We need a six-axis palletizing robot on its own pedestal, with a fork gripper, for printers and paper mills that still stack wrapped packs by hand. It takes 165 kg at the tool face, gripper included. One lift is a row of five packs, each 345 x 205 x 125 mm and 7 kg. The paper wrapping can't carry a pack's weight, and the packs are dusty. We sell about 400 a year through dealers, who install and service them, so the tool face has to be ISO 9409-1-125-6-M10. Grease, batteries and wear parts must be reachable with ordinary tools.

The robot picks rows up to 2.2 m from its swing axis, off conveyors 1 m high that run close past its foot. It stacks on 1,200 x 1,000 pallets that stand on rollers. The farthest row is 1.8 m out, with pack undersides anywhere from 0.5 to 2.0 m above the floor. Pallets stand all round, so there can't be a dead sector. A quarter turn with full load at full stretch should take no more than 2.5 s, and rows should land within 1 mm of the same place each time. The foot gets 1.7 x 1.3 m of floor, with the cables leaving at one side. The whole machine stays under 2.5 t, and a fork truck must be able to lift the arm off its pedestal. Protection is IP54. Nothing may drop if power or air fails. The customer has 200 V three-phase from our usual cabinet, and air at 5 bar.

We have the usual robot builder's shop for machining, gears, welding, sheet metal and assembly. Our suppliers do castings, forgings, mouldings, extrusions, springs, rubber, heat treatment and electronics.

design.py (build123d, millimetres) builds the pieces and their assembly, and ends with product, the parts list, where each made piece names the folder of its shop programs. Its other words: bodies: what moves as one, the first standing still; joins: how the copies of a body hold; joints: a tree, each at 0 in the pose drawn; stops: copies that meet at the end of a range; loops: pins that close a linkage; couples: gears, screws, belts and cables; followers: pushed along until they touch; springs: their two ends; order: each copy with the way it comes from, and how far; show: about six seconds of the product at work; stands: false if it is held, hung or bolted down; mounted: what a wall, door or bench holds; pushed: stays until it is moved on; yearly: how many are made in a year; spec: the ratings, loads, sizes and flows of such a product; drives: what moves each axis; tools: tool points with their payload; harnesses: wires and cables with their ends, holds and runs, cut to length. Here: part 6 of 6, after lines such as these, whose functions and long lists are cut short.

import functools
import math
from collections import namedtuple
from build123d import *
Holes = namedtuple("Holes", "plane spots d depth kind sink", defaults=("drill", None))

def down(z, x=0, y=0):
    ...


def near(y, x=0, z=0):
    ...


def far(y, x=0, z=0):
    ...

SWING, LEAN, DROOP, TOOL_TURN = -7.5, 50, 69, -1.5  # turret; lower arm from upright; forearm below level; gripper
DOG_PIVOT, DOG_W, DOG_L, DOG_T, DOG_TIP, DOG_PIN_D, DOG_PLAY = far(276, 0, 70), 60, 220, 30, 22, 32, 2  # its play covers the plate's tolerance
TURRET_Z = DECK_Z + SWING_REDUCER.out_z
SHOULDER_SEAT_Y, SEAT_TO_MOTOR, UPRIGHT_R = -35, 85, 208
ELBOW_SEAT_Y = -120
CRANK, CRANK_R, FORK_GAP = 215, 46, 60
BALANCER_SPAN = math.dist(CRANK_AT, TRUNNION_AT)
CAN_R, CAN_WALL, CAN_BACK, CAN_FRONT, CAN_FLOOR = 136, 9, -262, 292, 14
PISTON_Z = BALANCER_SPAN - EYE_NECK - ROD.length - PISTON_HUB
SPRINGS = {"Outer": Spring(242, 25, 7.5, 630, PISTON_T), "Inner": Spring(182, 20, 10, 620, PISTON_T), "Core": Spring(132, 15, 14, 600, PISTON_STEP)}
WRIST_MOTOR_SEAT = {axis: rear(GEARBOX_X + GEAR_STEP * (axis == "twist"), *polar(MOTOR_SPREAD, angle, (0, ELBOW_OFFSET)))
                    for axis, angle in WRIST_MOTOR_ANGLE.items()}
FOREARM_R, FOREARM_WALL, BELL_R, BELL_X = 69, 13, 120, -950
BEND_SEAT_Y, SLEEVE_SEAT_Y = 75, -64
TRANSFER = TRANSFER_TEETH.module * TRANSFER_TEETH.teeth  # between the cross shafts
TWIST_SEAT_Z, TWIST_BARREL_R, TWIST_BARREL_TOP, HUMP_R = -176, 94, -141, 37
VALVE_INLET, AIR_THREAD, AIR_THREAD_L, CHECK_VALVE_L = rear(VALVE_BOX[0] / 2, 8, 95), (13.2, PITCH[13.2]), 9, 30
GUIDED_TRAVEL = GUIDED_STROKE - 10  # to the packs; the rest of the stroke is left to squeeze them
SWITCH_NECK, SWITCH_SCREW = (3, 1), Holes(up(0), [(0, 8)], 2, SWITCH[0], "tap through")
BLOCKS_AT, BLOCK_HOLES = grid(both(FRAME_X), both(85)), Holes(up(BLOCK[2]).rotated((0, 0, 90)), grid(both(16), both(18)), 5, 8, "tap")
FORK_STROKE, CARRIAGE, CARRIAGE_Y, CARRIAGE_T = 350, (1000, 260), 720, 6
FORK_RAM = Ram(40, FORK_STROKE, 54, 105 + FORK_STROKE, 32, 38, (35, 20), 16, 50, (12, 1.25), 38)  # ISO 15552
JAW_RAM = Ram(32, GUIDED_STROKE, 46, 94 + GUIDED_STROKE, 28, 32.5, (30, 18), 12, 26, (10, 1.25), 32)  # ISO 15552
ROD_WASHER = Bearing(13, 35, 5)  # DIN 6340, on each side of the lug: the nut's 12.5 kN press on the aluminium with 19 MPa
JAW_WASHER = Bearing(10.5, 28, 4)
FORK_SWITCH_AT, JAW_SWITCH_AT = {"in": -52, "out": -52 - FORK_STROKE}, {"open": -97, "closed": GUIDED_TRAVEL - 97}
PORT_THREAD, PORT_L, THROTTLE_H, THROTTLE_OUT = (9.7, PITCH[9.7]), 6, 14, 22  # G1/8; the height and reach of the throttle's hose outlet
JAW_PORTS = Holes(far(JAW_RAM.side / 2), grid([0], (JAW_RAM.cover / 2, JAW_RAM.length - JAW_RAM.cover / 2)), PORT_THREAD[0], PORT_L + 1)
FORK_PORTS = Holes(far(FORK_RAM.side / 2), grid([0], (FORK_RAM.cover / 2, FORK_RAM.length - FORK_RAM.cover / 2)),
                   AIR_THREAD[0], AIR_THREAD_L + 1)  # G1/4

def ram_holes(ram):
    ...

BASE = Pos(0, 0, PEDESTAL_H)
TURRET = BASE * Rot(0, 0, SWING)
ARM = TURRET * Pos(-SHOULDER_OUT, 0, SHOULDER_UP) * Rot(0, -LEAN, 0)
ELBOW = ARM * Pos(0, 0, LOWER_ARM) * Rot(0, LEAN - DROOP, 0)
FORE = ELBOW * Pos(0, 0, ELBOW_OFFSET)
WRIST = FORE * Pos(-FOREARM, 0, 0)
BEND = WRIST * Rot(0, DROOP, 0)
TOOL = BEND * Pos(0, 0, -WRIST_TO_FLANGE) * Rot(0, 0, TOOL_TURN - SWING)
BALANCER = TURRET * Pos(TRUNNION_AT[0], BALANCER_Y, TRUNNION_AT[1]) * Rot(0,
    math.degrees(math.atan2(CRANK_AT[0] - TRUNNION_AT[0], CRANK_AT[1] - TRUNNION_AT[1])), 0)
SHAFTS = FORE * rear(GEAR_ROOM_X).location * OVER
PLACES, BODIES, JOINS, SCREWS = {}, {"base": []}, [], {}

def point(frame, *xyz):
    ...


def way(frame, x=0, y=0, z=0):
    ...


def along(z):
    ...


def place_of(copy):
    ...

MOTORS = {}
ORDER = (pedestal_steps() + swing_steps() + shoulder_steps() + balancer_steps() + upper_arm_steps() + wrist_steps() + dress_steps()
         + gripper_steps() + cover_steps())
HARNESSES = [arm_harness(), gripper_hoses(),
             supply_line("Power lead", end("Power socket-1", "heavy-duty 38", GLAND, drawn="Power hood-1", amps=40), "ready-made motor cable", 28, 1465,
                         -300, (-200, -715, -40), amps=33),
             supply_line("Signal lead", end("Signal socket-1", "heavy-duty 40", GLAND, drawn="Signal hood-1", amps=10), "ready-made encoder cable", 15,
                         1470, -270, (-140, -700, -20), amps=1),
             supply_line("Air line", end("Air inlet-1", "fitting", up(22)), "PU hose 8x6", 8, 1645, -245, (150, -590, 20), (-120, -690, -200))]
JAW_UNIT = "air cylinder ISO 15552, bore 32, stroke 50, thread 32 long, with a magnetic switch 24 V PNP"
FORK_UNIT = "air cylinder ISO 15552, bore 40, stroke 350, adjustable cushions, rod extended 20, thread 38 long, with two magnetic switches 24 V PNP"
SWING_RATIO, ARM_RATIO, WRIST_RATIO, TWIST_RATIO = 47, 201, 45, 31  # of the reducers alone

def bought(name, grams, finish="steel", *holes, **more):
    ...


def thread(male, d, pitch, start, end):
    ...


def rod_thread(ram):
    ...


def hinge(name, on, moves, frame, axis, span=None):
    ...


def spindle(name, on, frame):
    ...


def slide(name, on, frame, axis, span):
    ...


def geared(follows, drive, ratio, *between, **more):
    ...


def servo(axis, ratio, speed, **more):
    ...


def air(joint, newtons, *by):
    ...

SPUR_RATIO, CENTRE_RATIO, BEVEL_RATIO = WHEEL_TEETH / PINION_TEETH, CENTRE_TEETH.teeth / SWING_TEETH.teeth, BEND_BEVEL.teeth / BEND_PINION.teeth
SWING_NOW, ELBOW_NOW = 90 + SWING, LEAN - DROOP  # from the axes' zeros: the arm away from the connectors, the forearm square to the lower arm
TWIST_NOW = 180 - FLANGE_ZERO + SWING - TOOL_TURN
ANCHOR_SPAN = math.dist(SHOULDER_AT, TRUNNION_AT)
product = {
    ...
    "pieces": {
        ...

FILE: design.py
        "Jaw cylinder": bought(JAW_UNIT, 460, "aluminium", ram_holes(JAW_RAM), JAW_PORTS),
        "Jaw piston": bought(JAW_UNIT, 170, "chrome", threads=rod_thread(JAW_RAM)),
        "Jaw switch": bought(JAW_UNIT, 1, "black plastic", SWITCH_SCREW),
        "Throttle": bought("one-way throttle G1/8, banjo with push-in fitting 6 mm", 20, "chrome", threads=thread(True, *PORT_THREAD, 0, -PORT_L)),
        "Jaw washer": bought("hardened washer DIN 6340 {}x{}x{}".format(*JAW_WASHER), 16, "blackened steel"),
        "Jaw nut": bought("self-locking nut DIN 985 M10x1.25", 12, "zinc steel", threads=thread(False, *JAW_RAM.thread, 0, 10)),
        "Fork cylinder": bought(FORK_UNIT, 1300, "aluminium", ram_holes(FORK_RAM), FORK_PORTS),
        "Fork throttle": bought("one-way throttle G1/4, banjo with push-in fitting 6 mm", 35, "chrome",
                                threads=thread(True, *AIR_THREAD, 0, -AIR_THREAD_L)),
        "Fork piston": bought(FORK_UNIT, 800, "chrome", threads=rod_thread(FORK_RAM)),
        **{f"Fork {stop} switch": bought(FORK_UNIT, 1, "black plastic", SWITCH_SCREW) for stop in FORK_SWITCH_AT},
        "Rod washer": bought("hardened washer DIN 6340 {}x{}x{}".format(*ROD_WASHER), 32, "blackened steel"),
        "Pack sensor": bought("flat photoelectric sensor 24 V PNP with background suppression, range 200, lead with M8 plug", 10, "black plastic"),
        "Check valve": bought("non-return valve G1/4 with push-in fitting 8 mm", 30, "chrome", threads=thread(True, *AIR_THREAD, 0, -AIR_THREAD_L)),
        "Guide rail": bought("linear guide size 20, rail with four blocks", 2450),
        "Guide block": bought("linear guide size 20, rail with four blocks", 300, "steel", BLOCK_HOLES),
        "Tie mount": bought("cable tie mount, screwed", 2, "black plastic"),
        "Valve box": bought("valve terminal 24 V in its housing: CANopen node, nine M8 inputs, pressure switch, four 5/3 solenoid valves with double "
                            "piloted check valves, one with a regulator and gauge", 4300, "#cfd1d6 plastic",
                            Holes(VALVE_INLET, [(0, 0)], AIR_THREAD[0], AIR_THREAD_L + 3)),
        "Pack": bought("wrapped pack of paper 345 x 205 x 125", 7000, "#eda9bd plastic", prop=True),
    },
    "bodies": BODIES,
    "joins": JOINS,
    "joints": [
        hinge("swing", "base", "turret", BASE * along(TURRET_Z), (0, 0, 1), [-180 - SWING_NOW, 180 - SWING_NOW]),
        hinge("shoulder", "turret", "lower arm", ARM * Pos(0, SHOULDER_SEAT_Y), (0, -1, 0), [-60 - LEAN, 76 - LEAN]),
        # Against the lower arm; with the shoulder's travel the forearm goes from 142.5 below level to 230 above
        hinge("elbow", "lower arm", "forearm", ELBOW * Pos(0, ELBOW_SEAT_Y), (0, 1, 0), [-142.5 + 76 - ELBOW_NOW, 230 - 60 - ELBOW_NOW]),
        # The bare wrist turns 360, 130 and 360 each way; the outside hose leaves it these ranges.
        # They are the robot's: this wide gripper meets the forearm before the bend's ends
        hinge("roll", "forearm", "wrist", FORE * Pos(BELL_X, 0), (-1, 0, 0), [-205, 205]),
        hinge("bend", "wrist", "bend housing", WRIST, (0, 1, 0), [-120 + 90 - DROOP, 120 + 90 - DROOP]),
        hinge("twist", "bend housing", "tool", TOOL, (0, 0, -1), [-200 - TWIST_NOW, 200 - TWIST_NOW]),
        hinge("swing dog", "base", "swing dog", BASE * DOG_PIVOT.location, (0, 0, -1), [0, 2 * DOG_TIP]),
        hinge("balancer", "turret", "balancer", BALANCER, (0, 1, 0), [-39, 2]),
        slide("pull rod", "balancer", BALANCER, (0, 0, 1), [ANCHOR_SPAN - CRANK - BALANCER_SPAN - 1, 98]),
        spindle("swing input", "turret", TURRET * along(TURRET_Z)),
        *(spindle(f"{axis} rotor", "turret" if axis in ("swing", "shoulder") else "forearm", frame) for axis, (_, frame, *_) in MOTORS.items()),
        *(spindle(f"{axis} shaft", "forearm", SHAFTS) for axis in WRIST_MOTOR_SEAT),
        spindle("bend input", "wrist", WRIST * far(BEND_SEAT_Y).location),
        spindle("upper cross shaft", "bend housing", BEND * near(SLEEVE_SEAT_Y).location),
        spindle("lower cross shaft", "bend housing", BEND * near(SLEEVE_SEAT_Y, 0, -TRANSFER).location),
        spindle("twist input", "bend housing", BEND * down(TWIST_SEAT_Z).location),
        # Jaws and top clamp end on the packs; with none there, their cylinders go 10 further
        slide("front jaw", "tool", TOOL, (0, -1, 0), [0, GUIDED_TRAVEL]), slide("rear jaw", "tool", TOOL, (0, 1, 0), [0, GUIDED_TRAVEL]),
        slide("top clamp", "tool", TOOL, (0, 0, 1), [0, GUIDED_TRAVEL]), slide("fork", "tool", TOOL, (0, -1, 0), [0, FORK_STROKE]),
    ],
    "stops": [{"joint": "swing dog", "at": at, "between": ["Swing dog-1", pad]} for at, pad in ((0, "Stop pad-2"), (2 * DOG_TIP, "Stop pad-1"))],
    "followers": [{"joint": "swing dog", "between": ["Swing dog-1", "Turret-1"], "pushed": True}],
    "loops": [{"between": ["pull rod", "lower arm"], "at": point(BALANCER, 0, 0, BALANCER_SPAN), "axis": way(BALANCER, y=1)}],
    # The wrist's shafts run one inside the other: the controller adds the roll to the bend motor, and roll and bend to the twist motor.
    "couples": [
        geared("swing input", "swing", SWING_RATIO, "Swing reducer input-1", "Swing reducer carrier-1", unit=True),
        geared("swing rotor", "swing input", CENTRE_RATIO, "Swing pinion-1", "Centre gear-1"),
        geared("shoulder rotor", "shoulder", ARM_RATIO, "Arm reducer input-1", "Arm reducer carrier-1", unit=True),
        geared("elbow rotor", "elbow", ARM_RATIO, "Arm reducer input-2", "Arm reducer carrier-2", unit=True),
        geared("roll shaft", "roll", -WRIST_RATIO, "Wrist reducer input-1", "Wrist reducer carrier-1", unit=True),
        geared("roll rotor", "roll shaft", -SPUR_RATIO, "Long pinion-1", "Roll wheel-1"),
        geared("bend input", "bend", -WRIST_RATIO, "Wrist reducer input-2", "Wrist reducer carrier-2", unit=True),
        geared("bend shaft", "bend input", BEVEL_RATIO, "Bend pinion-1", "Bend bevel-1"),
        geared("bend rotor", "bend shaft", -SPUR_RATIO, "Short pinion-1", "Bend wheel-1"),
        geared("twist input", "twist", -TWIST_RATIO, "Twist reducer input-1", "Twist reducer carrier-1", unit=True),
        geared("lower cross shaft", "twist input", -1, "Cross shaft-2", "Mitre gear-1"),
        geared("upper cross shaft", "lower cross shaft", -1, "Transfer gear-1", "Transfer gear-2"),
        geared("twist shaft", "upper cross shaft", 1, "Twist pinion-1", "Cross shaft-1"),
        geared("twist rotor", "twist shaft", -SPUR_RATIO, "Short pinion-2", "Twist wheel-1"),
    ],
    "springs": [{"copy": f"{name} spring-1", "from": ["pull rod", point(BALANCER, 0, 0, PISTON_Z + size.seat)],
                 "to": ["balancer", point(BALANCER, 0, 0, CAN_FRONT)]} for name, size in SPRINGS.items()],
    "drives": [
        servo("swing", SWING_RATIO * CENTRE_RATIO, 110), servo("shoulder", ARM_RATIO, 110), servo("elbow", ARM_RATIO, 110),
        # The twist motor turns with the roll as well as with the bend
        servo("roll", WRIST_RATIO * SPUR_RATIO, 175), servo("bend", WRIST_RATIO * BEVEL_RATIO * SPUR_RATIO, 150, **{"with": "roll"}),
        servo("twist", TWIST_RATIO * SPUR_RATIO, 240, **{"with": "bend"}),
        air("front jaw", 800, "Jaw cylinder-1", "Jaw piston-1"), air("rear jaw", 800, "Jaw cylinder-3", "Jaw piston-3"),
        {**air("top clamp", 240, "Guided cylinder-1", "Guided slide-1"), "peak": 240},  # its regulator is set to 1.5 bar
        air("fork", 520, "Fork cylinder-1", "Fork piston-1"),
    ],
    "tools": [{"on": "Tool flange-1", "at": point(TOOL), "payload_kg": 165}],  # the gripper's own mass is part of it
    "harnesses": HARNESSES,
    "order": ORDER,
    "show": [
        {"move": {"fork": FORK_STROKE}, "seconds": 0.9},
        {"move": {"shoulder": -30, "elbow": 10, "bend": -40}, "seconds": 1},
        {"move": {"swing": -165, "twist": -75, "roll": 8}, "seconds": 1.8},
        {"move": {"shoulder": -8, "elbow": 2, "bend": -10, "roll": 0}, "seconds": 0.8},
        {"move": {"top clamp": GUIDED_TRAVEL}, "seconds": 0.3},
        {"move": {"fork": 0}, "seconds": 0.9},
        {"move": {"front jaw": GUIDED_TRAVEL, "rear jaw": GUIDED_TRAVEL}, "seconds": 0.5},
    ],
    "stands": False,
    "mounted": [f"{piece}-{k + 1}" for piece in ("Foot", "Anchor") for k in range(len(PLACES[piece]))],
    "spec": {"grams": 1_100_000 + 560_000 + 90_000,
             "loads": [{"on": "Tool flange-1", "newtons": 1620, "way": [0, 0, -1], "at": point(TOOL)},
                       {"on": "Tine-5", "newtons": 205, "way": [0, 0, -1], "at": point(place_of("Tine-5"), 150)}]},
}
